**Background**

Schools with marine courses, university labs, small water companies and harbour offices need to look at tank walls, intakes, moorings and hulls without sending a diver. We want a small tethered underwater inspection vehicle (ROV) with a camera and lights for our catalogue. One person carries it, launches it by hand and steers it from our surface console. Most users are trainees, and no service workshop is near. We plan 300 a year.

**Goals**

- Work at 75 m depth, in fresh and sea water of 0 to 30 °C; IP68.
- Make 0.75 m/s ahead in still water with a short length of tether out, turn on the spot, and rise and dive under power.
- Aim the camera at least 60° above and below level, and refocus it from the surface.
- Show colours well enough to tell rust from growth. Users must be able to renew the light source with parts from ordinary shops.
- Let users renew propellers and other wearing parts outside the hull with hand tools.

**Constraints**

- Size without tether, lead and strain relief: at most 350 mm long, 250 mm wide and 240 mm high, to suit our transport case. Mass at most 4.5 kg.
- Supply: our console gives 48 V DC through our 76 m tether. The tether is 8 mm thick, with one AWG16 power pair, two AWG24 pairs for composite video and RS-485, and an aramid strength member. It ends in an 8-pin in-line connector. Rated power at the vehicle is 130 W.
- The vehicle is hauled in by its tether: 120 N, with no pull on the electrical connection.
- Works cost at most 2,600 euros without console and tether. Tooling may add at most 60 euros per vehicle over the first 600.

We have CNC lathes and mills, sheet-metal and wood shops, welding and an assembly room. Regular suppliers do castings, forgings, extrusions, mouldings, 3D printing, springs, gears, coatings and circuit boards.

The designer's answer:

**What 75 m and 76 m of cable ask for**

Sea water at 75 m presses with 0.75 MPa. On an 87.5 mm dome seat that is 0.75 × 6,013 mm² = 4.5 kN. On a 5 mm shaft it is 15 N.

The tether's power pair is a loop of about 2.1 ohm. At 130 W the vehicle draws 3.1 A and receives 41 V, so the electronics must accept a sagging supply.

The frontal area comes to about 0.02 m². With a drag coefficient of 0.8, 0.75 m/s takes ½ × 1000 × 0.8 × 0.02 × 0.75² = 4.5 N.

**Fitting hull, lights and thrusters into the case**

1. **One dry hull with a pod on each side.** Each pod has a lamp in front and a thruster behind. Separate 57 mm lamp housings beside the pods would bring the width to about 337 mm, against 250 allowed. In line, the vehicle measures 307 × 223 × 212 mm.

2. **The vertical thruster stands on the hull, with its motor inside.** A tunnel through the hull, about 51 mm across, would leave some 22 mm on each side of a 96 mm bore and no room for boards. Instead the propeller runs in a well through the float. The motor and its tags reach 27 mm below the hull's axis, which leaves 21 mm for wires.

3. **Float on top, ballast on the skid.** This keeps the vehicle level without power. The float is 160 g of foam at 190 kg/m³, or 0.84 litres, and lifts 0.68 kg net. Two brass bars of about 75 g each trim it for fresh water. The middle legs take a third bar in the sea.

**Keeping 0.75 MPa out**

4. **Hull: 6061 aluminium, 104 mm outside, 4 mm wall.** A long tube of this section buckles at about 9 MPa. Under the spot faces the wall is 2 mm, where hoop stress is 0.75 × 104 / 4 = 20 MPa. Plastic pipe would be cheaper, but it holds in the electronics' heat.

5. **Domes at both ends.** A flat window would cut off the view at 60° of tilt. The 4 mm acrylic carries 0.75 × 42.5 / 8 = 4 MPa in its shell. The root of the spigot is worse, at an estimated 14 MPa, so it has a 0.8 mm radius. The sea seats the domes, and three M4 tie rods need only finger-tight nuts.

6. **O-rings on spigots.** The large joints seal radially and do not depend on bolt force. The bores of hull, pods and lamp domes have a lead-in wider than the ring, so users can reassemble them without cutting the seal.

7. **Hollow M10 × 1 screws join pods and hull.** They clamp sealed spacers and carry the wires, which saves four cable glands. The price is shared air: one leak can flood everything. The control board needs a leak sensor, which isn't in the model yet.

**Three thrusters from one drive train**

8. **Brushed 24 V gearmotors, 3300 rpm, 0.045 N m.** Brushless motors would last longer, but each needs a three-phase controller where a brushed one needs a single bridge chip, and the cost aim decides against them. A 50 mm side propeller takes about 0.030 N m, or 10.4 W. An ideal propeller would turn that into (2 × 1000 × 0.00196 × 10.4²)^⅓ = 7.5 N; I expect about 6 N held still. Seal drag brings the torque to an estimated 0.043 N m at depth, so the margin is thin.

9. **Thrust stays out of the gearbox.** The shaft takes 15 N from the sea and about 6 N from the propeller. A 695 ball bearing between two clips carries both. The coupling drives a cross pin in an open slot and leaves the shaft free endways.

10. **Push-in seal cartridge.** Two spring-energised lip seals run in a brass core with oil between them. A magnetic coupling has no rubbing seal, but it adds two magnet rotors and a can to every thruster. The cartridge pulls out once duct or float, propeller, nut and washer are off.

11. **Ducts and propellers.** An ASA duct screws on by hand over each side propeller. Propellers are printed in PA12: three shapes would mean three more moulds, on top of five that the tooling limit of 36,000 euros must already pay for. The side pair has opposite hands, so their torques cancel. Left open, the ducts' 24 mm inlets and 52 mm outlets and the float's 48 × 33 mm side openings would let a finger reach the blades. So two ribs cross each inlet, and 2 mm aluminium guards close the outlets and the float's sides. With the guard on top of the float, no gap is wider than 7.5 mm. I estimate that a duct's ribs and guard cost half the jet's dynamic pressure. At the same power, that leaves 6 / 1.5^⅔ = 4.6 N of a side thruster's 6 N.

**Seeing at 60° and in true colours**

12. **Tilt by friction.** A small gearmotor presses two O-ring tyres on a 46 mm wheel. They slip at the end stops, which protects the gears. The drive gives 0.06 N m; 0.1 kg sitting 10 mm off the axis needs 0.01.

13. **Focus by belt.** A second gearmotor turns the lens 170° each way in its M12 × 0.5 thread, which moves it 0.24 mm each way. It has 0.010 N m against an estimated 0.003 to 0.008.

14. **Two 12 V, 20 W halogen capsules.** High-power LEDs would draw far less, but they need a driver and a heat path, and a failed module is no shop part. Halogen has a continuous spectrum, and its G4 socket is a common one. The polycarbonate lamp dome unscrews by hand. In air the domes shed the lamps' 40 W poorly and could burn a hand, so the control board lets the lamps burn only while the depth sensor shows at least 0.5 m more water than at switch-on. They go out again on the way up.

**Power, heat and the pull of the tether**

15. **Power budget.** Three motors take 72 W, lamps 40 W, and camera and logic about 4 W. At 90% conversion that is 129 W. Converters on the power board hold 24 V for the motors and 12 V for the rest while the supply sags.

16. **Heat leaves through the board tray.** About 13 W enters the 3 mm aluminium tray some 60 mm from the rear hull ring. The rise is 13 × 0.06 / (138 × 0.07 × 0.003) = 27 K.

17. **A bridle takes the pull.** Its two legs start above and below the rear dome and meet on the thrust line, so a level pull doesn't pitch the vehicle. The weakest rated fitting takes 400 N in a straight pull. Bridle, hook and strength member draw taut while the lead is still slack.

18. **A glass-sealed header ends the lead.** Water that enters a nicked jacket stops there.

**Making 300 a year**

- Turned, many with milled or drilled details: hull tube, hull rings, tie rods, pods, spacers, hollow screws, lamp mounts, cones, brackets, couplings, shafts and cartridges. Castings would need tooling and still need every seal face cut.
- Milled: saddles, termination block, camera cradle.
- Laser-cut: retaining rings, guards and desiccant holder; skid, camera frame and board tray are also bent.
- Moulded: main domes, lamp domes, ducts, float, lead boot. Duct and lamp dome get their threads on the lathe, which keeps unscrewing cores out of the moulds.
- Spun: reflectors. Printed: propellers. Sawn: ballast bars. Soldered by a supplier: two circuit boards.
- Bought: gearmotors, bearings, seals, O-rings, camera, lens, sensor, connector, header, rigging and fasteners.

**Assembly and service**

1. Bolt the pods to the hull and thread the motor and lamp leads through.
2. Fit the depth sensor and the potted termination block.
3. Lift the neck of the vertical motor's bracket through its port; add shaft, cone and cartridge, and fill the cartridge with oil in place.
4. Build the side thrusters on the bench and screw them into the pods; then fit the lamps.
5. Slide in the camera head, then the electronics. Plug the leads in from the rear.
6. Add domes, retaining rings, tie rods, propellers and ducts.
7. Add skid, ballast, float and bridle; leak-test and trim.

Lamps, propellers and cartridges are reached without taking off a main dome. To open a main dome, the skid comes off first, because it ties both retaining rings. For the front dome the float comes off too.

**Check against the brief**

- Size: met, 307 × 223 × 212 mm against 350 × 250 × 240.
- Mass: met, 3.8 kg, or 3.9 with the third bar, against 4.5.
- 75 m and IP68: to be tested, with the dome's spigot root as the critical place; if it crazes, it needs a larger radius.
- Water of 0 to 30 °C: to be tested. The tray is estimated at 57 °C in the warmest water.
- 0.75 m/s: to be tested. Tether drag is not in the 4.5 N, and the guards' cost in thrust is an estimate.
- Turning, rising and diving: provided by unequal side thrust and the vertical thruster; to be tested.
- Camera: aim met, 75° each way against 60°. Remote focus is to be tested, since its torque is an estimate. Near full tilt the retaining ring fills part of the picture. Looking up, the float hides the picture's upper part at 60° and its middle from about 67°. If the buyer needs more, the float's nose must be shortened.
- Colour: not met in the upper half metre of a dark tank, where the lamps stay off; further down, to be tested. Shop-bought light source: open. Since September 2023 the EU lets no new G4 halogen capsules onto its market, so shops only sell off stock. An LED capsule for the same socket has to be chosen and tested for colour.
- Propellers with hand tools: met. Ducts unscrew by hand, the float takes a screwdriver and the propeller's nut a 7 mm spanner. Seals: to be tested, since a new cartridge is filled with oil on the upright shaft.
- Console and tether: met, 48 V, three pairs, 8-pin connector.
- 130 W: to be tested, since the 129 W rests on 90% conversion. With every motor at its current limit it reaches about 140 W, but the control board stops a motor that stays above 1 A for 2 s. Whether seal drag at 75 m and the guards leave the thrusters under that limit is to be tested; if they don't, the propellers need a finer pitch. Whether the console bears 140 W for 2 s has to be asked.
- 120 N: to be tested. Eye bolt, eye strap and hook are rated 400 N or more, but the eye bolt only in a straight pull. In a level pull its leg takes 60 / cos 51° = 95 N at 51°, in a steep one about 120 N, and the maker must give its rating for such slanting pulls; the swaged loops, the rear retaining ring and the slack in the lead are still to be proved.
- Cost: not costed. Works cost against 2,600 euros and tooling against 36,000 must be worked out before release. Common drive parts, brushed motors, printed propellers and only five moulded shapes serve it.

Weak spots that stay open:

- A 100 mm drop on concrete brings 3.7 J, which may leave a slight set in the skid. Either the buyer agrees to that, or its 4 mm sheet must be thicker.
- The lamps stay off in the upper half metre, so a covered tank is dark there. Switched on under water, the vehicle lights them only 0.5 m further down. The cure is a water contact to switch them, still missing from the model.

Three more things are to be tested before release:

- A jointed test finger must not reach any blade.
- The thrust that the guards cost has to be measured.
- The lamp domes must prove safe to touch when the vehicle is lifted out straight after a dive.

design.py (build123d, millimetres) builds the pieces and their assembly, and ends with product, the parts list, where each made piece names the folder of its shop programs. Its other words: bodies: what moves as one, the first standing still; joins: how the copies of a body hold; joints: a tree, each at 0 in the pose drawn; stops: copies that meet at the end of a range; couples: gears, screws, belts and cables; cables: drawn only; order: each copy with the way it comes from, and how far; show: about six seconds of the product at work; yearly: how many are made in a year; spec: the ratings, loads, sizes and flows of such a product; drives: what moves each axis; balances: it walks, flies, swims or balances; harnesses: wires and cables with their ends, holds and runs, cut to length. Part 1 of 3:

FILE: design.py
"""Tethered micro ROV: a pressure hull with a tilting camera, two lamp and thruster pods, a vertical thruster in the float, and ballasted skids.
+x is port, the nose points to -y, y = 0 is the middle of the hull. Turned outlines are rows of (diameter, z) or (diameter, z, chamfer);
grooves and threads are (diameter, from z, to z)."""
import math

from build123d import *


# Layout
AXIS_Z = 104  # hull and pod axes above the floor
POD_X = 82.5
LIFT_Y = -45  # vertical thruster
LIFT_FACE = 37  # its motor's face above the hull axis
EDGE = 0.3
LEAD_IN = 0.6
FINE = 1  # pitch of all housing threads
THREAD_PLAY = 0.1  # on the pitch diameter of a finished pair; with the room for both coats, it comes off the outside thread
ANODISE_UM = 20  # half of it grows outward, and moves a pitch diameter by four times that
DOWEL_GRIP = 0.02  # ISO 2338 pins are pressed into holes reamed so much under size
COARSE = {1.6: 0.35, 2: 0.4, 2.5: 0.45, 3: 0.5, 4: 0.7, 10: 1.5}
CLEAR = {1.6: 1.8, 2: 2.2, 2.5: 2.7, 3: 3.4, 4: 4.5}
PAN_HEAD = {1.6: (3.2, 1.3), 2: (4, 1.6), 2.5: (5, 2.1), 3: (5.6, 2.4), 4: (8, 3.1)}  # ISO 7045
SINK_D = 6.72  # ISO 10642 M3
NUT_AF, NUT_H, THIN_NUT_H, LOCK_NUT_H = 7, 3.2, 2, 5  # ISO 4032, 4035 and 10511, M4

# AS568 O-rings by dash number: bore, cord
AS568 = {154: (94.92, 2.62), 152: (82.22, 2.62), 135: (48.9, 2.62), 224: (44.04, 3.53), 118: (21.89, 2.62), 114: (15.54, 2.62),
         112: (12.37, 2.62), 22: (25.12, 1.78), 20: (21.95, 1.78), 14: (12.42, 1.78), 11: (7.65, 1.78)}
GLAND_W, GLAND_H, PISTON_H = 3.6, 2, 2.05  # groove for a 2.62 cord; on a spigot it stretches its ring 1%
SEAL_FIT = 0.15  # off a sealed spigot, with room for anodising

# Hull tube
HULL_D, HULL_BORE, HULL_SEAT, HULL_END, HULL_SEAT_L = 104, 96, 100, 95, 11.3
MOUTH_FLARE, MOUTH_L = 1.8, 2.5  # a 20 degree lead-in that begins wider than the O-ring
HULL_FLAT = 50
PORT_D, LIFT_PORT_D = 10.2, 18.2
POD_PORTS = (-45, -22)  # lamp wires, motor wires
SENSOR_Y, SENSOR_L = 60, 14  # depth sensor
SEAT_PLAY = 0.4
HULL_OUT = [(HULL_D, -HULL_END, EDGE), (HULL_D, HULL_END, EDGE)]
HULL_IN = [(HULL_SEAT + MOUTH_FLARE, -HULL_END), (HULL_SEAT, MOUTH_L - HULL_END), (HULL_SEAT, HULL_SEAT_L - HULL_END), (HULL_BORE, HULL_SEAT_L + 1.5 - HULL_END)]
HULL_IN += [(d, -z) for d, z in reversed(HULL_IN)]

# Hull end rings
RING_T, RING_SPIGOT, RING_BORE, DOME_SEAT, DOME_PILOT = 5, 11, 80, 87.5, 83.7
RING_MOUTH = 0.7  # the chamfer that clears the root of the dome's spigot
RING_OUT = [(HULL_SEAT - SEAL_FIT, -RING_SPIGOT, LEAD_IN), (HULL_SEAT - SEAL_FIT, 0), (HULL_D, 0, EDGE), (HULL_D, RING_T, EDGE)]
RING_IN = [(RING_BORE, -RING_SPIGOT, LEAD_IN), (RING_BORE, -0.6), (DOME_PILOT, -0.6), (DOME_PILOT, RING_T, RING_MOUTH)]
DOME_GROOVE = (DOME_SEAT, 0.4, 0.4 + GLAND_W)
RING_GROOVE = (HULL_SEAT - 2 * PISTON_H, -MOUTH_L - GLAND_W, -MOUTH_L)
RING_HOLES = [(43.5 * math.cos(math.radians(a)), 43.5 * math.sin(math.radians(a))) for a in (75, 105, 255, 285)]
RING_TAP = 7
KEY_D, KEY_L, KEY_IN, KEY_R, KEY_PLAY = 3, 10, 3.6, 47.4, 0.15  # the key pin finds its keyway before the O-ring bites
KEY_SEAT, KEY_PILOT, KEY_PILOT_L = KEY_D - DOWEL_GRIP, 2.8, KEY_IN + 0.5
KEYWAY_L = RING_SPIGOT + KEY_L - KEY_IN + 0.6
PRY_R, PRY_H = 50.2, 1.5  # two slots for a screwdriver, under the flange

# Main domes, retaining rings and tie rods
# The sea seats the domes: the rods' nuts go on finger tight, 0.2 N m, and are locked by the jam nuts.
DOME_R, DOME_WALL, DOME_CENTRE, DOME_FLANGE_D, DOME_SPIGOT_D, DOME_SPIGOT_L = 42.5, 4, 5, 94, 83.4, 5.3
DOME_ROOT = 0.8  # the radius between spigot and seating face, where the sea puts the acrylic in tension
DOME_Y = HULL_END + RING_T
TAB_R, TAB_W, FRONT_TAB, REAR_TAB = 55, 12, -50, 14
KEEPER_Y, KEEPER_T, KEEPER_BORE, LUG_D = DOME_Y + DOME_WALL, 6, 87.5, 12
KEEPER_FACE = KEEPER_Y + KEEPER_T
FOOT_W, FOOT_DROP = 40, 66
FOOT_HOLES = [(-13, -60), (13, -60)]
ROD_D, ROD_R, ROD_THREAD, ROD_IN_NUT = 4, 56.5, 9, 4
ROD_ANGLES = (30, 150, 270)
ROD_SPOTS = [(ROD_R * math.cos(math.radians(a)), ROD_R * math.sin(math.radians(a))) for a in ROD_ANGLES]
DOWEL_R, DOWEL_L, DOWEL_HOLE = 48.8, 12, 3.2  # two dowels centre and clock each retaining ring on its hull ring
DOWEL_SPOTS = [(DOWEL_R * math.cos(math.radians(a)), DOWEL_R * math.sin(math.radians(a))) for a in ROD_ANGLES[:2]]
EYE_SPOT = (0, 59)  # the lug for the bridle's upper leg, right under the lead
ROD_L = 2 * (KEEPER_FACE + ROD_IN_NUT) + THIN_NUT_H
ROD_OUT = [(ROD_D, 0, 0.5), (ROD_D, ROD_L, 0.5)]
ROD_THREADS = [(ROD_D, 0, ROD_THREAD), (ROD_D, ROD_L - ROD_THREAD, ROD_L)]

# Pod tubes and their joint to the hull
POD_D, POD_SEAT, POD_THREAD, POD_BORE, POD_FRONT, POD_REAR, POD_FLAT = 57, 53.6, 50, 43, -73, 6, 26.5
POD_RELIEF = POD_THREAD - 1.5
POD_SEAT_L, POD_THREAD_END, POD_MOUTH_L = 7.8, 14, 16
PLUG_LAND, PLUG_NECK, PLUG_L = 7.2, 9, 14.5
POD_OUT = [(POD_D, POD_FRONT, EDGE), (POD_D, POD_REAR, EDGE)]
POD_MOUTH = [(POD_SEAT + MOUTH_FLARE, 0), (POD_SEAT, MOUTH_L), (POD_SEAT, POD_SEAT_L), (POD_THREAD, POD_SEAT_L), (POD_THREAD, POD_MOUTH_L), (POD_BORE + 1, POD_MOUTH_L), (POD_BORE, POD_MOUTH_L + 0.5)]
POD_IN = [(d, POD_FRONT + z) for d, z in POD_MOUTH] + [(d, POD_REAR - z) for d, z in reversed(POD_MOUTH)]
POD_THREADS = [(POD_THREAD, POD_FRONT + POD_SEAT_L, POD_FRONT + POD_THREAD_END), (POD_THREAD, POD_REAR - POD_THREAD_END, POD_REAR - POD_SEAT_L)]
POD_RELIEFS = [(POD_THREAD + 0.4, POD_FRONT + POD_THREAD_END, POD_FRONT + POD_MOUTH_L), (POD_THREAD + 0.4, POD_REAR - POD_MOUTH_L, POD_REAR - POD_THREAD_END)]
PLUG = [(POD_THREAD, -PLUG_L, 0.7), (POD_THREAD, -PLUG_LAND), (POD_SEAT - SEAL_FIT, -PLUG_LAND), (POD_SEAT - SEAL_FIT, 0), (POD_D, 0, EDGE)]  # what screws into a pod's end
PLUG_GROOVES = [(POD_SEAT - 2 * PISTON_H, -MOUTH_L - GLAND_W, -MOUTH_L), (POD_RELIEF, -PLUG_NECK, -PLUG_LAND)]
PLUG_THREAD = (POD_THREAD, -PLUG_L, -PLUG_NECK)
SPACER_D, SPACER_T = 22, POD_X - POD_FLAT - HULL_FLAT
SPACER_GROOVE = (12.5, 19.5)  # its inner wall holds the 112 ring in place and backs it against the sea
SPACER_OUT = [(SPACER_D, 0, EDGE), (SPACER_D, SPACER_T, EDGE)]
SPACER_IN = [(PORT_D, 0, EDGE), (PORT_D, SPACER_T, EDGE)]
SADDLE_W, SADDLE_T = 18, 4
SADDLE_R = HULL_BORE / 2 - SADDLE_T
HOLLOW_D, HOLLOW_L, HOLLOW_AF, HOLLOW_HEAD, HOLLOW_BORE = 10, 17.5, 14, 5, 6.5
HOLLOW_OUT = [(HOLLOW_D, -HOLLOW_L, 0.7), (HOLLOW_D, 0), (HOLLOW_AF + 3, 0), (HOLLOW_AF + 3, HOLLOW_HEAD - 1), (HOLLOW_AF - 0.5, HOLLOW_HEAD)]
HOLLOW_IN = [(HOLLOW_BORE, -HOLLOW_L, 0.5), (HOLLOW_BORE, HOLLOW_HEAD, 1)]
HOLLOW_THREAD = (HOLLOW_D, -HOLLOW_L, -4)

# Lamps, z forward from the pod's front end
LAMP_FLANGE, LAMP_FLOOR, LAMP_WALL, LAMP_NOSE, LAMP_NOSE_D, LAMP_TIP = 4, 13, 5, 24, 49.7, 76
LAMP_SEAT, LAMP_SEAT_END, LAMP_AF = 54, 12, 55
LAMP_OUT = PLUG + [(POD_D, LAMP_FLANGE, EDGE), (LAMP_SEAT, LAMP_FLANGE), (LAMP_SEAT, LAMP_SEAT_END, 0.7), (LAMP_NOSE_D, LAMP_SEAT_END), (LAMP_NOSE_D, LAMP_NOSE, LEAD_IN)]
LAMP_WIRE_D, LAMP_SLOT_L = 7.4, 16  # the slot passes the lamp's in-line plugs
LAMP_IN = [(45, -PLUG_L, EDGE), (45, LAMP_FLOOR - LAMP_WALL), (LAMP_WIRE_D, LAMP_FLOOR - LAMP_WALL), (LAMP_WIRE_D, LAMP_FLOOR), (39, LAMP_FLOOR), (39, LAMP_NOSE, EDGE)]
LAMP_SEAL_GROOVE = (44.6, 17.2, 22)
LAMP_GROOVES = PLUG_GROOVES + [(LAMP_SEAT - 1.5, LAMP_FLANGE, LAMP_FLANGE + 2), LAMP_SEAL_GROOVE]
LAMP_THREAD = (LAMP_SEAT, LAMP_FLANGE + 2, LAMP_SEAT_END)
LAMP_DOME_WALL, LAMP_DOME_NOSE, LAMP_DOME_BORE, LAMP_COLLAR_D = 2.8, 13, 50, 58.4
LAMP_DOME_THREAD, LAMP_DOME_RELIEF = (LAMP_SEAT, LAMP_FLANGE, 11.5), (LAMP_SEAT + 0.4, 11.5, 13.5)  # the thread's crests pass clear of the O-ring
LAMP_RAMP = [(26.35, LAMP_DOME_RELIEF[2]), (25.15, 17)]  # radius, z: a 19 degree lead-in to the sealing bore
SOCKET_D, SOCKET_H = 17, 7  # G4
SOCKET_FACE = LAMP_FLOOR + SOCKET_H
SOCKET_HOLES = [(-6, 0), (6, 0)]
BULB_SEAT, FILAMENT = 1, 13.5  # the bulb's foot above the socket, and its filament above the foot
REFLECTOR_T, REFLECTOR_HOLE, REFLECTOR_FLOOR_R, REFLECTOR_BEND, REFLECTOR_FOCUS = 0.8, 7, 9.6, 1.2, 6
REFLECTOR_BOWL = [(r, BULB_SEAT + FILAMENT - REFLECTOR_FOCUS + r * r / (4 * REFLECTOR_FOCUS)) for r in (10.2, 15.5, 20)]  # radius, height: a parabola round the filament

# Thruster drive train, z outward from the motor's face
GEARHEAD_D, GEARHEAD_L, MOTOR_D, MOTOR_L, MOTOR_TAG, MOTOR_TAG_R = 32, 22, 28, 60, 4, 10
MOTOR_PCD, MOTOR_BOSS, MOTOR_SHAFT_D, MOTOR_SHAFT_L, MOTOR_FLAT = 26, 12, 4, 10, 1.5
SHAFT_D, STUD_D, SHAFT_FROM, SHAFT_TO, PIN_D, PIN_Z = 5, 4, 11, 58, 2, 14.5
COUPLING_D, COUPLING_END, COUPLING_SET, SLOT_W, SLOT_DEEP = 10, 17.5, 6.5, PIN_D + 0.2, 4.7
COUPLING_OUT = [(COUPLING_D, 2.5, EDGE), (COUPLING_D, COUPLING_END, EDGE)]
COUPLING_FIT, COUPLING_FREE, COUPLING_STEP = MOTOR_SHAFT_D + 0.03, SHAFT_D + 0.3, 10.3  # it fits the motor's shaft, and touches the propeller's by the pin only
COUPLING_IN = [(COUPLING_FIT, 2.5, EDGE), (COUPLING_FIT, COUPLING_STEP), (COUPLING_FREE, COUPLING_STEP), (COUPLING_FREE, COUPLING_END, EDGE)]
BEARING_D, BEARING_W, BEARING_Z, BEARING_LAND = 13, 4, 20, 7.6  # 695
NOSE_D, NOSE_END, NOSE_BORE, BRACKET_T = 16, BEARING_Z + BEARING_W, 10.8, 4
CLIP_D, CLIP_T, CLIP_GROOVE = 3.2, 0.6, 0.65  # DIN 6799
CAVITY_D, CAVITY_Z, CONE_TIP, CONE_TIP_D, CONE_THROAT = 15.8, 27, 36, 21, 10.5
BACKING_Z, BACKING_D = 25.2, SHAFT_D + 0.5  # the cavity's floor backs the inner lip seal
CARTRIDGE_L, CORE_D, CORE_SPIGOT, LIP_D, LIP_W, OIL_HOLE = 16, 12.3, 7, 9, 3, 1.5
CORE_BORE = SHAFT_D + 0.03  # the shaft's second bearing, running in the oil
SEAL_WASHER_T, NUT_GAP = 1.5, 0.9
NUT_Z = CAVITY_Z + CARTRIDGE_L + SEAL_WASHER_T + NUT_GAP
HUB_Z = NUT_Z + NUT_H
JOURNAL_END = CAVITY_Z + CARTRIDGE_L + 0.6  # the outer lip stays on the journal when the cartridge floats out to the nut
SHAFT_RAMP = 0.9  # the lips pass clear over the M4 end and ride, heel first, up a 29 degree ramp onto the journal
SHAFT_OUT = [(SHAFT_D, SHAFT_FROM, 0.4), (SHAFT_D, JOURNAL_END), (STUD_D, JOURNAL_END + SHAFT_RAMP), (STUD_D, SHAFT_TO, 0.5)]
SHAFT_GROOVES = [(CLIP_D, BEARING_Z - CLIP_GROOVE, BEARING_Z), (CLIP_D, NOSE_END, NOSE_END + CLIP_GROOVE)]
SHAFT_THREAD = (STUD_D, JOURNAL_END + SHAFT_RAMP + COARSE[STUD_D], SHAFT_TO)
SLEEVE_D, SLEEVE_BORE, SLEEVE_STEP = 18, 12.5, CONE_TIP - CAVITY_Z + 0.3  # too wide for the cavity: reversed, the cartridge doesn't go in
SLEEVE_OUT = [(CAVITY_D - 0.2, CORE_SPIGOT), (CAVITY_D - 0.2, SLEEVE_STEP), (SLEEVE_D, SLEEVE_STEP, EDGE), (SLEEVE_D, CARTRIDGE_L, LEAD_IN)]
SLEEVE_IN = [(SLEEVE_BORE, CORE_SPIGOT, EDGE), (SLEEVE_BORE, CARTRIDGE_L)]
CORE_OUT = [(CAVITY_D - 0.05, 0, LEAD_IN), (CAVITY_D - 0.05, CORE_SPIGOT), (CORE_D, CORE_SPIGOT), (CORE_D, CARTRIDGE_L, EDGE)]
CORE_IN = [(LIP_D, 0, EDGE), (LIP_D, LIP_W), (CORE_BORE, LIP_W), (CORE_BORE, CARTRIDGE_L - LIP_W), (LIP_D, CARTRIDGE_L - LIP_W), (LIP_D, CARTRIDGE_L, EDGE)]
CORE_GROOVE = (13, 2.5, 5)  # O-ring and both lip seals sit in the brass, so no bonded joint leads to the hull
CORE_WAIST = (7, 8, 12)  # the oil room
OIL_HOLE_Z = 10
FILL_D, FILL_PITCH, FILL_L = 1, 7.7, 2  # fill hole and vent, from the outer seal's seat through the oil room's roof
BRACKET_D, BRACKET_PCD, CONE_TAP = 44, 38, 7
NOSE_TIP = (NOSE_D - 0.05, NOSE_END, 0.4)
BRACKET_OUT = [(BRACKET_D, 0, EDGE), (BRACKET_D, BRACKET_T, 0.5), (NOSE_D - 0.05, BRACKET_T), NOSE_TIP]
BRACKET_IN = [(MOTOR_BOSS, 0, EDGE), (MOTOR_BOSS, 2), (NOSE_BORE, 2), (NOSE_BORE, BEARING_Z), (BEARING_D, BEARING_Z), (BEARING_D, NOSE_END, EDGE)]
CONE_MOUTH = [(NOSE_D, NOSE_END + 0.1), (CONE_THROAT, NOSE_END + 0.1), (CONE_THROAT, BACKING_Z), (BACKING_D, BACKING_Z), (BACKING_D, CAVITY_Z),
              (CAVITY_D, CAVITY_Z), (CAVITY_D, CONE_TIP - 2), (CAVITY_D + 1.4, CONE_TIP)]

# Side cones and ducts
DUCT_FRONT, DUCT_COLLAR, DUCT_LIP, DUCT_THROAT_Z, DUCT_END, DUCT_D, DUCT_THROAT = 9, 18, 48, 53, 85, 58.4, 51
DUCT_INLET = 24
DUCT_RIBS, DUCT_RIB_IN, DUCT_RIB_OUT = (31.7, 40.3), 51.8, 57.4  # two ribs across each inlet keep fingers out
DUCT_GUARD_D, DUCT_GUARD_T, DUCT_GUARD_BAR = 54, 2, 1.2
DUCT_GUARD_RINGS = [(4, 8.7), (9.9, 17.3), (18.5, 25.9)]
CONE_AF, CONE_FLATS_Z, CONE_HOLLOW_D, CONE_HOLLOW_Z = 22, 28, 31, 18
DUCT_SEAT = 53
DUCT_THREAD = (DUCT_SEAT, DUCT_FRONT + 2, DUCT_COLLAR - 1)
DUCT_MOUTH, DUCT_RELIEF = (DUCT_SEAT, DUCT_FRONT, DUCT_COLLAR - 1), (DUCT_SEAT + 0.2, DUCT_COLLAR - 1, DUCT_COLLAR + 1.5)
CONE_OUT = [(d, POD_REAR + z, *c) for d, z, *c in PLUG] + [(POD_D, DUCT_FRONT, EDGE), (DUCT_SEAT, DUCT_FRONT), (DUCT_SEAT, DUCT_COLLAR - 1), (CONE_TIP_D, CONE_TIP - 2), (CONE_TIP_D, CONE_TIP, EDGE)]
CONE_IN = [(BRACKET_D + 1, POD_REAR - PLUG_L, EDGE), (BRACKET_D + 1, BRACKET_T), (CONE_HOLLOW_D, BRACKET_T), (CONE_HOLLOW_D, CONE_HOLLOW_Z), (NOSE_D, CONE_HOLLOW_Z, LEAD_IN)] + CONE_MOUTH
CONE_GROOVES = [(d, POD_REAR + a, POD_REAR + b) for d, a, b in PLUG_GROOVES] + [(DUCT_SEAT - 1.5, DUCT_FRONT, DUCT_FRONT + 2)]
CONE_THREAD = (POD_THREAD, POD_REAR + PLUG_THREAD[1], POD_REAR + PLUG_THREAD[2])

# Vertical thruster's bracket, spacer and cone
NECK_D, LIFT_SEAT, LIFT_SPACER_D, LIFT_SPACER_T, LIFT_SPIGOT, LIFT_AF = 18, HULL_FLAT - LIFT_FACE, 31, 6, 22, 27
LIFT_BASE = LIFT_SEAT + LIFT_SPACER_T
LIFT_SADDLE_W, LIFT_SADDLE_T = 28, HULL_BORE / 2 - LIFT_FACE - BRACKET_T
SADDLE_PIN_D, SADDLE_PIN_L, SADDLE_PIN_R = 2, 8, 11.6  # keys the bracket to its saddle while the cone is tightened
SADDLE_PIN_HOLE = (SADDLE_PIN_D + 0.2, SADDLE_PIN_L - BRACKET_T + 0.5)  # diameter, depth
LIFT_BRACKET_OUT = [(36, 0, EDGE), (36, BRACKET_T, EDGE), (NECK_D, BRACKET_T), (NECK_D, LIFT_BASE + 0.5, 0.7), (NOSE_D - 0.05, LIFT_BASE + 0.5), NOSE_TIP]
NECK_THREAD = (NECK_D, LIFT_SEAT - 2, LIFT_BASE + 0.5)
LIFT_SPACER_OUT = [(LIFT_SPACER_D, 0, EDGE), (LIFT_SPACER_D, LIFT_SPACER_T, EDGE)]
LIFT_SPACER_IN = [(28.4, 0), (28.4, GLAND_H), (LIFT_SPIGOT, GLAND_H), (LIFT_SPIGOT, LIFT_SPACER_T - 1.4), (26.6, LIFT_SPACER_T - 1.4), (26.6, LIFT_SPACER_T)]
LIFT_CONE_OUT = [(LIFT_SPIGOT - 0.1, LIFT_SEAT + 0.4, EDGE), (LIFT_SPIGOT - 0.1, LIFT_BASE), (LIFT_SPACER_D, LIFT_BASE, EDGE), (LIFT_SPACER_D, LIFT_BASE + 7), (CONE_TIP_D, CONE_TIP)]
LIFT_CONE_IN = [(NECK_D, LIFT_SEAT + 0.4), (NECK_D, LIFT_BASE + 2), (NOSE_D, LIFT_BASE + 2, 0.2)] + CONE_MOUTH
LIFT_CONE_THREAD = (NECK_D, LIFT_SEAT + 0.4, LIFT_BASE)
LIFT_CONE_RELIEF = (NECK_D + 0.4, LIFT_BASE, LIFT_BASE + 2)
LIFT_FLATS_Z = LIFT_BASE + 2

# Propellers: diameter, pitch, hub length, blades' middle
SIDE_PROP, LIFT_PROP = (50, 48, 23, 11), (45, 36, 17, 7)  # held by the tether at 3300 rpm, they take 0.03 and 0.025 N m
HUB_D, INSERT_D, INSERT_L, INSERT_GRIP, BLADES = 10, 5, 8, 0.08, 3
SIDE_BLADE = [(0.12, 0.15, 2.6), (0.4, 0.22, 2.1), (0.68, 0.25, 1.7), (0.87, 0.2, 1.4), (0.985, 0.09, 1.2)]  # share of the radius, chord over diameter, thickness
LIFT_BLADE = [(0.12, 0.18, 2.6), (0.4, 0.33, 2.2), (0.68, 0.42, 1.8), (0.87, 0.35, 1.5), (0.985, 0.14, 1.2)]

# Termination block, lead boot and float post
BLOCK_Y, BLOCK_W, BLOCK_L, BLOCK_H, BLOCK_R = 18, 26, 54, 34, 4
BLOCK_Z = AXIS_Z + HULL_FLAT
BLOCK_GROOVE = (15.4, 22.4)
BLOCK_TAP, POST_TAP = 13, 15
LEAD_D, LEAD_H, BOOT_D, BOOT_IN, BOOT_L, TETHER_D = 10, 23, 15, 8, 26, 8
BOOT_BORE = LEAD_D - 0.8  # the lead squeezes the boot 12% in the block
POT_W, POT_FRONT, POT_REAR, POT_FLOOR, POT_R = 18, -7, 17, 17, 4.5  # the potting well, open on top
LEAD_HOLE, JACKET_END = 10.5, 10
# A glass-sealed header is bonded into the well's floor before the pour. The lead's cores end on its solid pins, and the sea presses it onto its shoulder.
HEADER_D, HEADER_T, HEADER_Z, HEADER_GLUE = 12, 3, 15.5, 0.1
HEADER_PIN_D, HEADER_PIN_R, HEADER_WET, HEADER_DRY = 1, 2.3, 6.5, -1.5  # the pins' ends, from its underside
HEADER_PINS = [(HEADER_PIN_R * math.cos(math.radians(a)), HEADER_PIN_R * math.sin(math.radians(a))) for a in (0, 180, 60, 120, 300, 240)]
POST_D, POST_COLLAR, POST_H, POST_STUD, POST_STUD_L, POST_AF, POST_FLATS = 10, 13, 19, 10, 12, 11, 5
UNC_D, UNC_PITCH, UNC_L, UNC_TAP = 6.35, 1.27, 15.9, 16.5  # 1/4-20 UNC x 5/8
POST_OUT = [(POST_STUD, -POST_STUD_L, 1), (POST_STUD, 0), (POST_COLLAR, 0), (POST_COLLAR, POST_FLATS, EDGE), (POST_D, POST_FLATS), (POST_D, POST_H, EDGE)]
POST_RELIEF = (7.9, -3, 0)
POST_THREAD = (POST_STUD, -POST_STUD_L, -3)

# Float and guard
FLOAT_Y, FLOAT_Z, FLOAT_H, FLOAT_EDGE = -12, 142, 70, 7
FLOAT_TOP, FLOAT_FOOT = (48.5, 112), (52.5, 116)  # half axes
WELL_D, GUARD_D, GUARD_T = 47.5, 51, 4
GUARD_RINGS, GUARD_BAR, GUARD_SPOKES, GUARD_EYE = [(6, 13.5), (16, 23)], 2.5, 6, 5
RECESS_D, RIM_BLEND, FLOAT_WASHER_D, FLOAT_WASHER_T = 19, 1, 18, 1.5
RECESS_Z = BLOCK_Z + BLOCK_H + POST_H
ARCH_W, ARCH_H = 48, 33
WASH_X, WASH_T, WASH_FOOT, WASH_WALL, WASH_BAR, WASH_PITCH = 31, 2, 4.5, 2.5, 1.2, 8.6  # the guards in the wash arch, just clear of the hull
FOAM_DRAFT = 2

# Skid and ballast
SKID_T, SKID_BEND, SKID_Z, SKID_HALF, SPLAY = 4, 5, 24.5, 75, 45
LEG_W, LEG_ROOT, LEG_Y, LEG_PITCH = 14, 34, 16, 68  # the legs widen toward the keel, with their bending moment
LEGS = (LEG_Y - LEG_PITCH, LEG_Y, LEG_Y + LEG_PITCH)
RUNNER_W, RUNNER_FRONT, RUNNER_REAR, TIP_RUN, TIP_RISE = 10, -110, 140, 18, 31
SKID_TOP, SKID_NOTCH, SKID_WASHER_T = 50, 12, 0.8
SKID_WINDOW = (30, 20)
KNEE = (SKID_HALF + SKID_BEND * math.sin(math.radians(SPLAY)), SKID_Z - SKID_BEND * (1 - math.cos(math.radians(SPLAY))))  # x, z where a flank's underside begins
FLANK_L = KNEE[1] / math.sin(math.radians(SPLAY))
BALLAST_W, BALLAST_H, BALLAST_Z, BALLAST_HOLE_Z, BALLAST_SLOT = 6, 8, 9, 10.5, 6.5
BALLAST_YS = (LEGS[0], LEGS[2])  # for fresh water; the middle legs take a third bar in the sea
BALLAST_HALF = KNEE[0] + (KNEE[1] - BALLAST_Z) / math.tan(math.radians(SPLAY))
BALLAST_V = (KNEE[1] - BALLAST_HOLE_Z) / math.sin(math.radians(SPLAY))

# Camera head, z forward from the tilt axis, y up
TILT_Y, TILT_RANGE = -DOME_Y - DOME_CENTRE, 75
CRADLE_X, CRADLE_H, CRADLE_BACK, CRADLE_FRONT, CRADLE_R, CRADLE_BORE = (-29.5, 17.5), 40, -5, 7, 2, 15.5
CRADLE_NOTCH, NOTCH_R = (-16.5, 3), 2.75
CAMERA_W, CAMERA_PITCH, BOARD_T, CAMERA_TAP, WHEEL_TAP, PIVOT_TAP = 32, 28, 1.6, 5.5, 6, 7.5
CAMERA_SOCKET_X, CAMERA_SOCKET_H = -12.5, 4
LENS_THREAD, LENS_PITCH, LENS_D = 12, 0.5, 14  # S-mount
N20_W, N20_H, N20_GEARS, N20_L, N20_SHAFT, N20_SHAFT_L, N20_BOSS, N20_HOLES, N20_FLAT, N20_TAG = 12, 10, 9, 24, 3, 10, 4, 9, 1, 3
N20_PLATE = 1.5  # its screws may enter no further
FOCUS_AT, FOCUS_FACE, PULLEY_Z, PULLEY_L, PULLEY_SET = (-22, 10.5), 5, 9.2, 7.2, 4.4
FOCUS_PULLEY_OUT = [(20, 0, EDGE), (20, PULLEY_L)]
FOCUS_PULLEY_IN = [(LENS_D, 0, EDGE), (LENS_D, PULLEY_L)]
FOCUS_GROOVE = (16, 0.7, 2.7)  # the belt, stretched 5%, runs next to the lens's greased thread
DRIVE_PULLEY_OUT = [(9, 0, EDGE), (9, PULLEY_L)]
DRIVE_PULLEY_IN = [(N20_SHAFT, 0), (N20_SHAFT, PULLEY_L)]
DRIVE_GROOVE = (5, *FOCUS_GROOVE[1:])
FRAME_T, FRAME_BEND, ARM_H, ARM_GAP, FRAME_POST, FRAME_R = 2, 2, 30, 0.5, 18, 47.5
ARM_X = (CRADLE_X[0] - ARM_GAP, CRADLE_X[1] + ARM_GAP)  # inner faces
FRAME_BACK = -(DOME_CENTRE + RING_T + RING_SPIGOT + FRAME_POST)
WHEEL_D, WHEEL_JOURNAL, WHEEL_WEB, WHEEL_SCREWS, PIVOT_JOURNAL = 46, 14, 7, 8, 8
JOURNAL_L = ARM_GAP + FRAME_T + 0.4
WHEEL_OUT = [(WHEEL_JOURNAL - 0.1, 0, EDGE), (WHEEL_JOURNAL - 0.1, JOURNAL_L), (18, JOURNAL_L), (18, 4), (WHEEL_D, 4, EDGE), (WHEEL_D, 12, EDGE)]
WHEEL_IN = [(0, WHEEL_WEB), (WHEEL_D - 8, WHEEL_WEB), (WHEEL_D - 8, 12, EDGE)]
BUSH_L = JOURNAL_L + 2.6
BUSH_OUT = [(PIVOT_JOURNAL - 0.1, 0, EDGE), (PIVOT_JOURNAL - 0.1, JOURNAL_L), (11, JOURNAL_L), (11, BUSH_L)]
BUSH_IN = [(3.1, 0), (3.1, BUSH_L)]
STOP_D, STOP_L, STOP_IN, STOP_R, STOP_SLOT = 2, 12, 9, 10.5, 2.8
FOCUS_RANGE, FOCUS_STOP_R, FOCUS_STOP_IN = 170, 11.5, 4  # the lens pulley's long set screw meets a pin
ROLLER_BACK = (WHEEL_D + AS568[11][0]) / 2 + AS568[11][1] - 0.3  # the tyres are pressed 0.3 into the wheel
ROLLER_Z, ROLLER_L, MICRO_WASHER_T = 4, 8.4, 0.5
ROLLER_OUT = [(9.6, 0, 0.2), (9.6, ROLLER_L)]
ROLLER_IN = [(N20_SHAFT, 0), (N20_SHAFT, ROLLER_L)]
ROLLER_GROOVES = [(7.7, 0.7, 2.7), (7.7, 5.7, 7.7)]

# Board tray and boards
TRAY_T, TRAY_BEND, TRAY_W, TRAY_L, TRAY_DROP = 3, 3, 70, 108, 17
TRAY_Y = HULL_END - RING_SPIGOT
CLINCH_D, CLINCH_L, BOARD_POST = 4.2, 6, 20
BOARD_W, BOARD_FRONT, POWER_L, BOARD_HOLE, BOARD_R = 66, -22, 100, 3.2, 2  # both boards end at the rear hull ring, their sockets facing aft
BOARD_HOLES = [(x, y) for y in (4, 42, 78) for x in (29, -29)]  # from the power board's front edge
CONTROL_BACK, CONTROL_L = 38, 64  # the control board begins so much further aft
CONTROL_HOLES = [(x, y - CONTROL_BACK) for x, y in BOARD_HOLES[2:]]
TONGUE_X, TONGUE_W, TONGUE_L = -4, 11, 42  # it carries the compass into the rear dome, away from the power stage
POWER_Z = AXIS_Z - TRAY_DROP - TRAY_T + CLINCH_L
CONTROL_Z = POWER_Z + BOARD_T + BOARD_POST
PAD_SIZE, PAD_Y = (46, 70), 46  # the gap pad lies under converters and bridges
HOLDER_T, DRYER_AT, DRYER_D, DRYER_BARB, DRYER_CAP, DRYER_L = 2, (4, 24), 14, 0.5, 25, 37  # desiccant capsule in the rear dome

# In-line tether connector
JOINT_AT, JOINT_WAY, HALF_L = Vector(-90, 122, 146), Vector(-0.65, -0.75, -0.1).normalized(), 54
LOCK_D, LOCK_L, LOCK_FLUTES = 20, 36, 12  # its locking sleeve
WHIPPING = [-154, 58, 139]  # where the tether's aramid strength member leaves the jacket

# Strain relief: a bridle of two equal legs, from an eye bolt above the rear dome and an eye strap below it, takes the tether's pull to the thrust line.
# Bridle, wire, snap hook and the strength member's tail draw taut while the lead is still slack.
EYE_COLLAR, EYE_COLLAR_H, EYE_BORE, EYE_BAR, EYE_Z, EYE_SHANK = 10, 3, 9, 3, 8.5, 13
STRAP_T, STRAP_W, STRAP_BORE, STRAP_Z = 1.5, 9, 11, 4.5  # under the rear skid screws
BRIDLE_AT, BRIDLE_TURN, BRIDLE_SLOPE = (-30, 159, AXIS_Z), 185, 51  # the sleeve where the legs meet, and their slope when taut
WIRE_D, LOOP_R, LOOP_L, FERRULE_L = 1.5, 3.5, 10, 7  # the swaged loops
HOOK_L, HOOK_BAR, HOOK_WIDE, HOOK_NARROW = 40, 4, 20, 14  # DIN 5299 C
HOOK_SPAN = HOOK_L - (HOOK_WIDE + HOOK_NARROW) / 2
HOOK_AT, HOOK_TURN = (-109, 110, 120), 42


def chamfered(rows, inside=False):
    """A turned outline with its chamfers worked in, as (diameter, z)."""
    far = 1000 if inside else 0
    path = [(far, rows[0][1]), *rows, (far, rows[-1][1])]
    out = []
    for before, (d, z, *size), after in zip(path, path[1:], path[2:]):
        for other in (before, after) if size else ():
            share = size[0] / math.hypot((other[0] - d) / 2, other[1] - z)
            out.append((d + (other[0] - d) * share, z + (other[1] - z) * share))
        if not size:
            out.append((d, z))
    return out


def half_section(outside, inside=(), grooves=(), reliefs=()):
    """The sketch that a turned piece is revolved from: grooves are sunk from outside, reliefs from the bore."""
    bore = chamfered(inside, True) if inside else []
    if not bore or bore[0][1] > outside[0][1]:
        bore.insert(0, (0, outside[0][1]))
    if bore[-1][1] < outside[-1][1]:
        bore.append((0, outside[-1][1]))
    with BuildSketch(Plane.XZ) as section:
        Polygon(*[(d / 2, z) for d, z in chamfered(outside) + bore[::-1]], align=None)
        for side, cuts in ((Align.MIN, grooves), (Align.MAX, reliefs)):
            for d, start, end in cuts:
                with Locations((d / 2, start)):
                    Rectangle(d, end - start, align=(side, Align.MIN), mode=Mode.SUBTRACT)
    return section.sketch


def turned(*outlines, **cuts):
    with BuildPart() as part:
        revolve(half_section(*outlines, **cuts), Axis.Z)
    return part.part


def drill_point(d):
    return d / 2 / math.tan(math.radians(59))


def drilled(d, depth):
    """A blind hole down from z = 0, with its drill's point."""
    with BuildPart() as hole:
        with BuildSketch(Plane.XZ):
            Polygon((0, 0), (0, -depth - drill_point(d)), (d / 2, -depth), (d / 2, 0), align=None)
        revolve(axis=Axis.Z)
    return hole.part


def tapped(d, depth, pitch=None, drill_depth=None):
    """A blind tapped hole down from z = 0, drilled three pitches deeper than its thread."""
    pitch = pitch or COARSE[d]
    with BuildPart() as hole:
        add(drilled(round((d - pitch) * 20) / 20, drill_depth or depth + 3 * pitch))
        Cylinder(d / 2, depth, align=BELOW)
    return hole.part


ABOVE, BELOW = (Align.CENTER, Align.CENTER, Align.MIN), (Align.CENTER, Align.CENTER, Align.MAX)


def facing(at, way, across=None):
    """The place whose z points along way."""
    return Plane(at, across or ((0, 1, 0) if abs(way[0]) > 0.5 else (1, 0, 0)), way).location


def aft(y, x=0):
    return facing((x, y, AXIS_Z), (0, 1, 0), (-1, 0, 0))


def fore(y, x=0):
    return facing((x, y, AXIS_Z), (0, -1, 0))


def up(z):
    return Pos(0, 0, z)


def middle(groove):
    return up((groove[1] + groove[2]) / 2)


# Hull

def block_seat():
    with BuildSketch() as seat:
        RectangleRounded(BLOCK_W + SEAT_PLAY, BLOCK_L + SEAT_PLAY, BLOCK_R + SEAT_PLAY / 2)
    return seat.sketch


def keyway():
    with BuildSketch() as slot:
        with Locations((KEY_R - 1, 0)):
            SlotCenterToCenter(3.4, KEY_D + KEY_PLAY)
    return slot.sketch


def face_groove(inner, outer):
    return turned([(outer, 0), (outer, GLAND_H)], [(inner, 0), (inner, GLAND_H)])


def make_hull_tube():
    with BuildPart() as hull:
        revolve(half_section(HULL_OUT, HULL_IN), Axis.Z)
        for end in (1, -1):
            extrude(facing((0, 0, end * HULL_END), (0, 0, end), (end, 0, 0)) * keyway(), -KEYWAY_L, mode=Mode.SUBTRACT)
        with Locations([facing((side * HULL_FLAT, 0, y), (side, 0, 0)) for side in (1, -1) for y in POD_PORTS] + [facing((0, HULL_FLAT, SENSOR_Y), (0, 1, 0))]):
            Cylinder((SPACER_D + SEAT_PLAY) / 2, 5, align=ABOVE, mode=Mode.SUBTRACT)
            Cylinder(PORT_D / 2, 10, mode=Mode.SUBTRACT)
        with Locations(facing((0, HULL_FLAT, LIFT_Y), (0, 1, 0))):
            Cylinder((LIFT_SPACER_D + SEAT_PLAY) / 2, 5, align=ABOVE, mode=Mode.SUBTRACT)
            Cylinder(LIFT_PORT_D / 2, 10, mode=Mode.SUBTRACT)
        on_top = facing((0, HULL_FLAT, BLOCK_Y), (0, 1, 0))
        extrude(on_top * block_seat(), 5, mode=Mode.SUBTRACT)
        with Locations(on_top):
            Cylinder(PORT_D / 2, 10, mode=Mode.SUBTRACT)
    return hull.part


def make_hull_ring():
    with BuildPart() as ring:
        revolve(half_section(RING_OUT, RING_IN, [RING_GROOVE], [DOME_GROOVE]), Axis.Z)
        with Locations([facing((x, y, -RING_SPIGOT), (0, 0, -1)) for x, y in RING_HOLES]):
            add(tapped(3, RING_TAP), mode=Mode.SUBTRACT)
        with Locations(facing((KEY_R, 0, -RING_SPIGOT), (0, 0, -1)), *[(x, y, RING_T) for x, y in DOWEL_SPOTS]):
            Cylinder(KEY_SEAT / 2, KEY_IN, align=BELOW, mode=Mode.SUBTRACT)
            Cylinder(KEY_PILOT / 2, KEY_PILOT_L, align=BELOW, mode=Mode.SUBTRACT)
        with GridLocations(0, 2 * PRY_R + 10, 1, 2):
            Box(HULL_D, 10, PRY_H, align=ABOVE, mode=Mode.SUBTRACT)
    return ring.part


def dome_room():
    """The air inside a main dome."""
    r = DOME_R - DOME_WALL
    with BuildPart() as room:
        with BuildSketch(Plane.XZ):
            with BuildLine():
                Polyline((0, DOME_CENTRE + r), (0, -DOME_SPIGOT_L), (r + 0.2, -DOME_SPIGOT_L), (r, DOME_CENTRE))
                CenterArc((0, DOME_CENTRE), r, 0, 90)
            make_face()
        revolve(axis=Axis.Z)
    return room.part


def make_main_dome():
    with BuildPart() as dome:
        with BuildSketch(Plane.XZ):
            with BuildLine():
                Polyline((0, DOME_CENTRE + DOME_R), (0, -DOME_SPIGOT_L), (DOME_SPIGOT_D / 2 - 0.8, -DOME_SPIGOT_L), (DOME_SPIGOT_D / 2 - 0.05, 1.5 - DOME_SPIGOT_L),
                         (DOME_SPIGOT_D / 2, 0), (DOME_R + 0.1, 0), (DOME_R, DOME_CENTRE))
                CenterArc((0, DOME_CENTRE), DOME_R, 0, 90)
            make_face()
        revolve(axis=Axis.Z)
        with BuildSketch():  # flange and removal tab
            Circle(DOME_FLANGE_D / 2)
            with Locations((TAB_R - 8, 0)):
                RectangleRounded(16, TAB_W, 3)
        extrude(amount=DOME_WALL, taper=2)
        fillet(dome.faces().filter_by(Plane.XY).sort_by(Axis.Z)[-1].inner_wires()[0].edges(), 1)
        fillet(dome.faces().filter_by(Plane.XY).sort_by(Axis.Z)[-2].inner_wires()[0].edges(), DOME_ROOT)
        add(dome_room(), mode=Mode.SUBTRACT)
    return dome.part


def retaining_outline():
    with BuildSketch() as outline:
        Circle(HULL_D / 2)
        with Locations(ROD_SPOTS[:2]):
            Circle(LUG_D / 2)
        with Locations(EYE_SPOT):
            Circle(LUG_D / 2)
            Rectangle(LUG_D, LUG_D, align=(Align.CENTER, Align.MAX))
        Rectangle(FOOT_W, FOOT_DROP, align=(Align.CENTER, Align.MAX))
        fillet([v for v in outline.vertices() if abs(math.hypot(v.X, v.Y) - HULL_D / 2) < 0.01 and abs(v.Y) > 1 or v.Y < 1 - FOOT_DROP], 4)
        Circle(KEEPER_BORE / 2, mode=Mode.SUBTRACT)
    return outline.sketch


def make_retaining_ring():
    with BuildPart() as ring:
        extrude(retaining_outline(), KEEPER_T)
        with Locations(*ROD_SPOTS, EYE_SPOT):
            Hole(CLEAR[4] / 2)
        with Locations(DOWEL_SPOTS):
            Hole(DOWEL_HOLE / 2)
        with Locations(FOOT_HOLES):
            Hole(4 / 2)
    return ring.part


def make_tie_rod():
    return turned(ROD_OUT)


# Pods

def make_pod_tube():
    with BuildPart() as pod:
        revolve(half_section(POD_OUT, POD_IN, reliefs=POD_RELIEFS), Axis.Z)
        with Locations([facing((POD_FLAT, 0, y), (1, 0, 0)) for y in POD_PORTS]):
            Cylinder((SPACER_D + SEAT_PLAY) / 2, 5, align=ABOVE, mode=Mode.SUBTRACT)
            Cylinder(HOLLOW_D / 2, 20, mode=Mode.SUBTRACT)
    return pod.part


def make_pod_spacer():
    with BuildPart() as spacer:
        revolve(half_section(SPACER_OUT, SPACER_IN), Axis.Z)
        with Locations(up(0), up(SPACER_T - GLAND_H)):
            add(face_groove(*SPACER_GROOVE), mode=Mode.SUBTRACT)
    return spacer.part


def make_hollow_screw():
    with BuildPart() as screw:
        revolve(half_section(HOLLOW_OUT, HOLLOW_IN), Axis.Z)
        with BuildSketch():
            RegularPolygon(HOLLOW_AF / 2, 6, major_radius=False)
        extrude(amount=HOLLOW_L, both=True, mode=Mode.INTERSECT)
    return screw.part


def saddle_outline(width, thickness):
    with BuildSketch() as outline:
        Rectangle(width, thickness + 1, align=(Align.CENTER, Align.MIN))
        with Locations((0, thickness - HULL_BORE / 2)):
            Circle(HULL_BORE / 2, mode=Mode.INTERSECT)
    return outline.sketch


def saddle(width, thickness, hole):
    """A washer that is flat below and fits the hull's bore above."""
    with BuildPart() as washer:
        extrude(Plane.XZ * saddle_outline(width, thickness), width / 2, both=True)
        with Locations(Rot(180, 0, 0)):
            CounterSinkHole(hole / 2, hole / 2 + 0.5, counter_sink_angle=90)
    return washer.part


def make_saddle_washer():
    return saddle(SADDLE_W, SADDLE_T, PORT_D)


def make_thruster_saddle():
    with BuildPart() as washer:
        add(saddle(LIFT_SADDLE_W, LIFT_SADDLE_T, LIFT_PORT_D))
        with Locations(facing((0, SADDLE_PIN_R, 0), (0, 0, -1))):
            add(drilled(*SADDLE_PIN_HOLE), mode=Mode.SUBTRACT)
    return washer.part


def make_lamp_mount():
    with BuildPart() as mount:
        revolve(half_section(LAMP_OUT, LAMP_IN, LAMP_GROOVES), Axis.Z)
        with BuildSketch():
            SlotOverall(LAMP_SLOT_L, LAMP_WIRE_D, rotation=90)
        extrude(amount=LAMP_FLOOR, mode=Mode.SUBTRACT)
        with Locations(SOCKET_HOLES):
            Hole(2.5 / 2)
        with GridLocations(0, LAMP_AF + 10, 1, 2):  # spanner flats
            Box(POD_D, 10, 3 * LAMP_FLANGE, mode=Mode.SUBTRACT)
    return mount.part


def reflector_line():
    """The inside, as radius and height: the floor that lies on the socket, a neck round the bulb's pinch, and the bowl."""
    with BuildLine() as line:
        Polyline((REFLECTOR_HOLE / 2, REFLECTOR_T), (REFLECTOR_FLOOR_R, REFLECTOR_T), REFLECTOR_BOWL[0])
        ThreePointArc(*REFLECTOR_BOWL)
        fillet(line.vertices().sort_by(Axis.X)[1:3], REFLECTOR_BEND)
    return line.wire()

def make_reflector():
    with BuildPart() as reflector:
        with BuildSketch(Plane.XZ):
            make_face(reflector_line().offset_2d(REFLECTOR_T, side=Side.RIGHT).edges())
        revolve(axis=Axis.Z)
        with Locations(SOCKET_HOLES):
            Hole(CLEAR[2.5] / 2)
    return reflector.part


def ogive(wall_points, tip, nose):
    """A solid of revolution that follows (radius, z) points, then closes in a tangent arc and a round nose."""
    r, z = wall_points[-1]
    run = tip - nose - z
    sweep_r = (r * r - nose * nose + run * run) / (2 * (r - nose))
    turn = math.degrees(math.asin(run / (sweep_r - nose)))
    with BuildPart() as body:
        with BuildSketch(Plane.XZ):
            with BuildLine():
                Polyline((0, tip), (0, wall_points[0][1]), *wall_points)
                CenterArc((r - sweep_r, z), sweep_r, 0, turn)
                CenterArc((0, tip - nose), nose, turn, 90 - turn)
            make_face()
        revolve(axis=Axis.Z)
    return body.part


def threaded_mouth(thread, relief):
    """What the lathe takes out of a moulding: the thread and its relief."""
    return turned([(d, z) for d, *ends in (thread, relief) for z in ends])


def lamp_dome_room():
    wall = [((LAMP_SEAT - FINE) / 2, LAMP_FLANGE), *LAMP_RAMP, (LAMP_DOME_BORE / 2, LAMP_NOSE + 1)]
    return ogive(wall, LAMP_TIP - LAMP_DOME_WALL, LAMP_DOME_NOSE - LAMP_DOME_WALL)


def lamp_dome_moulding():
    with BuildPart() as dome:
        add(ogive([(LAMP_COLLAR_D / 2, LAMP_FLANGE), (LAMP_COLLAR_D / 2 - 0.15, LAMP_DOME_RELIEF[2]), (LAMP_DOME_BORE / 2 + LAMP_DOME_WALL, LAMP_NOSE + 1)], LAMP_TIP, LAMP_DOME_NOSE))
        add(lamp_dome_room(), mode=Mode.SUBTRACT)
    return dome.part


def make_lamp_dome():
    with BuildPart() as dome:
        add(lamp_dome_moulding())
        add(threaded_mouth(LAMP_DOME_THREAD, LAMP_DOME_RELIEF), mode=Mode.SUBTRACT)
    return dome.part


# Thrusters

def make_side_cone():
    with BuildPart() as cone:
        revolve(half_section(CONE_OUT, CONE_IN, CONE_GROOVES), Axis.Z)
        with Locations(facing((0, 0, BRACKET_T), (0, 0, -1))), PolarLocations(BRACKET_PCD / 2, 4):
            add(tapped(3, CONE_TAP), mode=Mode.SUBTRACT)
        with Locations((0, 0, CONE_FLATS_Z)), GridLocations(0, CONE_AF + 10, 1, 2):  # spanner flats
            Box(POD_D, 10, 20, align=ABOVE, mode=Mode.SUBTRACT)
    return cone.part


def motor_plate(outside):
    with BuildPart() as bracket:
        revolve(half_section(outside, BRACKET_IN), Axis.Z)
        with Locations((0, 0, BRACKET_T)), PolarLocations(MOTOR_PCD / 2, 4, 45):
            CounterSinkHole(CLEAR[3] / 2, SINK_D / 2, counter_sink_angle=90)
    return bracket.part


def make_side_bracket():
    with BuildPart() as bracket:
        add(motor_plate(BRACKET_OUT))
        with PolarLocations(BRACKET_PCD / 2, 4):
            Hole(CLEAR[3] / 2)
    return bracket.part


def make_vertical_bracket():
    with BuildPart() as bracket:
        add(motor_plate(LIFT_BRACKET_OUT))
        with Locations((0, SADDLE_PIN_R)):
            Hole((SADDLE_PIN_D - DOWEL_GRIP) / 2)
    return bracket.part


def make_vertical_spacer():
    return turned(LIFT_SPACER_OUT, LIFT_SPACER_IN)


def make_vertical_cone():
    with BuildPart() as cone:
        revolve(half_section(LIFT_CONE_OUT, LIFT_CONE_IN, reliefs=[LIFT_CONE_RELIEF]), Axis.Z)
        with Locations((0, 0, LIFT_FLATS_Z)), GridLocations(0, LIFT_AF + 10, 1, 2):
            Box(LIFT_SPACER_D, 10, 20, align=ABOVE, mode=Mode.SUBTRACT)
    return cone.part


def make_coupling():
    with BuildPart() as coupling:
        revolve(half_section(COUPLING_OUT, COUPLING_IN), Axis.Z)
        with Locations((0, 0, COUPLING_END)):
            Box(2 * COUPLING_D, SLOT_W, SLOT_DEEP, align=BELOW, mode=Mode.SUBTRACT)
        with BuildSketch(Plane.YZ):  # the slot's lead-in
            with Locations((0, COUPLING_END)):
                RegularPolygon(SLOT_W / 2 + LEAD_IN, 4)
        extrude(amount=COUPLING_D, both=True, mode=Mode.SUBTRACT)
        with Locations(facing((0, 0, COUPLING_SET), (0, 1, 0))):
            Cylinder(3 / 2, COUPLING_D, align=ABOVE, mode=Mode.SUBTRACT)
    return coupling.part


def make_propeller_shaft():
    with BuildPart() as shaft:
        revolve(half_section(SHAFT_OUT, grooves=SHAFT_GROOVES), Axis.Z)
        with Locations(facing((0, 0, PIN_Z), (1, 0, 0))):
            Hole((PIN_D - DOWEL_GRIP) / 2)
    return shaft.part


def make_cartridge_sleeve():
    return turned(SLEEVE_OUT, SLEEVE_IN)


def make_cartridge_core():
    with BuildPart() as core:
        revolve(half_section(CORE_OUT, CORE_IN, [CORE_GROOVE, CORE_WAIST]), Axis.Z)
        with Locations(facing((0, 0, OIL_HOLE_Z), (0, -1, 0))):
            Hole(OIL_HOLE / 2)  # feeds the bearing
        with Locations((0, 0, CARTRIDGE_L - LIP_W)), GridLocations(FILL_PITCH, 0, 2, 1):
            add(drilled(FILL_D, FILL_L), mode=Mode.SUBTRACT)
    return core.part


def make_cartridge_oil():
    """With the shaft upright in the inner seal, it is run in at one hole until it stands in the other; the outer seal then shuts both."""
    d, *ends = CORE_WAIST
    return turned([(SLEEVE_BORE, z) for z in ends], [(d, z) for z in ends])


def propeller(diameter, pitch, hub_l, blade_z, sections, hand):
    with BuildPart() as blade:
        for share, chord, thickness in sections:
            r = share * diameter / 2
            with BuildSketch(Plane.YZ.offset(r)):
                with Locations((0, blade_z)):
                    Ellipse(chord * diameter / 2, thickness / 2, rotation=hand * math.degrees(math.atan2(pitch, 2 * math.pi * r)))
        loft()
    with BuildPart() as prop:
        add(ogive([(HUB_D / 2, 0), (HUB_D / 2, blade_z + 4.5)], hub_l, 3))
        with PolarLocations(0, BLADES, 60):
            add(blade.part)
        Cylinder((INSERT_D - INSERT_GRIP) / 2, INSERT_L, align=ABOVE, mode=Mode.SUBTRACT)
        Cylinder(CLEAR[4] / 2, INSERT_L + 3, align=ABOVE, mode=Mode.SUBTRACT)
    return prop.part


def make_port_propeller():
    return propeller(*SIDE_PROP, SIDE_BLADE, 1)


def make_starboard_propeller():
    return propeller(*SIDE_PROP, SIDE_BLADE, -1)


def make_vertical_propeller():
    return propeller(*LIFT_PROP, LIFT_BLADE, 1)


def duct_bore():
    return turned([(DUCT_SEAT - FINE, DUCT_FRONT), (DUCT_THROAT, DUCT_THROAT_Z), (DUCT_THROAT + 1.4, DUCT_END)])


def duct_window(reach=40):
    """One of the four inlets between the struts; it widens outward."""
    with BuildPart() as window:
        for x in (16, reach):
            with BuildSketch(Plane.YZ.offset(x)):
                with Locations((0, (DUCT_INLET + DUCT_LIP) / 2)):
                    RectangleRounded(24 + 1.3 * (x - 16), DUCT_LIP - DUCT_INLET - 1 + 0.08 * (x - 16), 2)
        loft(ruled=True)
    return window.part


def duct_moulding():
    with BuildPart() as duct:
        revolve(half_section([(POD_D, DUCT_FRONT), (DUCT_D, DUCT_THROAT_Z), (POD_D, DUCT_END, LEAD_IN)]), Axis.Z)
        add(duct_bore(), mode=Mode.SUBTRACT)
        with PolarLocations(0, 4):
            add(duct_window(), mode=Mode.SUBTRACT)
        for z in DUCT_RIBS:  # thinner outward, like the struts
            add(turned([(DUCT_RIB_OUT, z - 0.95), (DUCT_RIB_OUT, z + 0.95)], [(DUCT_RIB_IN, z - 1.05), (DUCT_RIB_IN, z + 1.05)]))
        add(turned([(DUCT_GUARD_D + 0.2, DUCT_END - DUCT_GUARD_T), (DUCT_GUARD_D + 0.3, DUCT_END)]), mode=Mode.SUBTRACT)  # the guard's seat
    return duct.part


def make_duct():
    with BuildPart() as duct:
        add(duct_moulding())
        add(threaded_mouth(DUCT_MOUTH, DUCT_RELIEF), mode=Mode.SUBTRACT)
    return duct.part


# Termination and float

def potting_well():
    with BuildSketch() as well:
        with Locations((0, POT_FRONT)):
            RectangleRounded(POT_W, POT_REAR - POT_FRONT, POT_R, align=(Align.CENTER, Align.MIN))
    return well.sketch


def make_potting():
    """It is cast round the jacket's end, the bared and solder-filled cores and the header's pins, and anchors the lead."""
    with BuildPart() as resin:
        extrude(up(POT_FLOOR) * potting_well(), BLOCK_H - POT_FLOOR - 0.5)
        add(up(HEADER_Z) * make_header(), mode=Mode.SUBTRACT)
    return resin.part


def make_termination_block():
    with BuildPart() as block:
        with BuildSketch():
            RectangleRounded(BLOCK_W, BLOCK_L, BLOCK_R)
        extrude(amount=BLOCK_H)
        add(face_groove(*BLOCK_GROOVE), mode=Mode.SUBTRACT)
        extrude(up(POT_FLOOR) * potting_well(), BLOCK_H, mode=Mode.SUBTRACT)
        Hole((HOLLOW_D - FINE) / 2)
        Cylinder(HOLLOW_D / 2, BLOCK_TAP, align=ABOVE, mode=Mode.SUBTRACT)
        with Locations(up(HEADER_Z)):
            Cylinder(HEADER_D / 2 + HEADER_GLUE, HEADER_T, align=ABOVE, mode=Mode.SUBTRACT)
        with Locations((0, -BLOCK_Y, BLOCK_H)):
            add(tapped(POST_STUD, POST_TAP), mode=Mode.SUBTRACT)
        with Locations(facing((0, BLOCK_L / 2, LEAD_H), (0, 1, 0))):
            Cylinder(BOOT_D / 2, BOOT_IN, align=BELOW, mode=Mode.SUBTRACT)
            Hole(LEAD_HOLE / 2, BLOCK_L / 2 - POT_REAR + 1)
    return block.part


def make_lead_boot():
    return turned([(BOOT_D - 0.1, 0.5 - BOOT_IN, LEAD_IN), (BOOT_D - 0.1, 0), (BOOT_D + 3, 0), (LEAD_D + 3, BOOT_L)], [(BOOT_BORE, 0.5 - BOOT_IN), (BOOT_BORE, BOOT_L)])


def make_float_post():
    with BuildPart() as post:
        revolve(half_section(POST_OUT, grooves=[POST_RELIEF]), Axis.Z)
        with Locations((0, 0, POST_H)):
            add(tapped(UNC_D, UNC_TAP, UNC_PITCH, UNC_TAP + 2), mode=Mode.SUBTRACT)
        with GridLocations(0, POST_AF + 10, 1, 2):
            Box(POST_COLLAR, 10, POST_FLATS, align=ABOVE, mode=Mode.SUBTRACT)
    return post.part
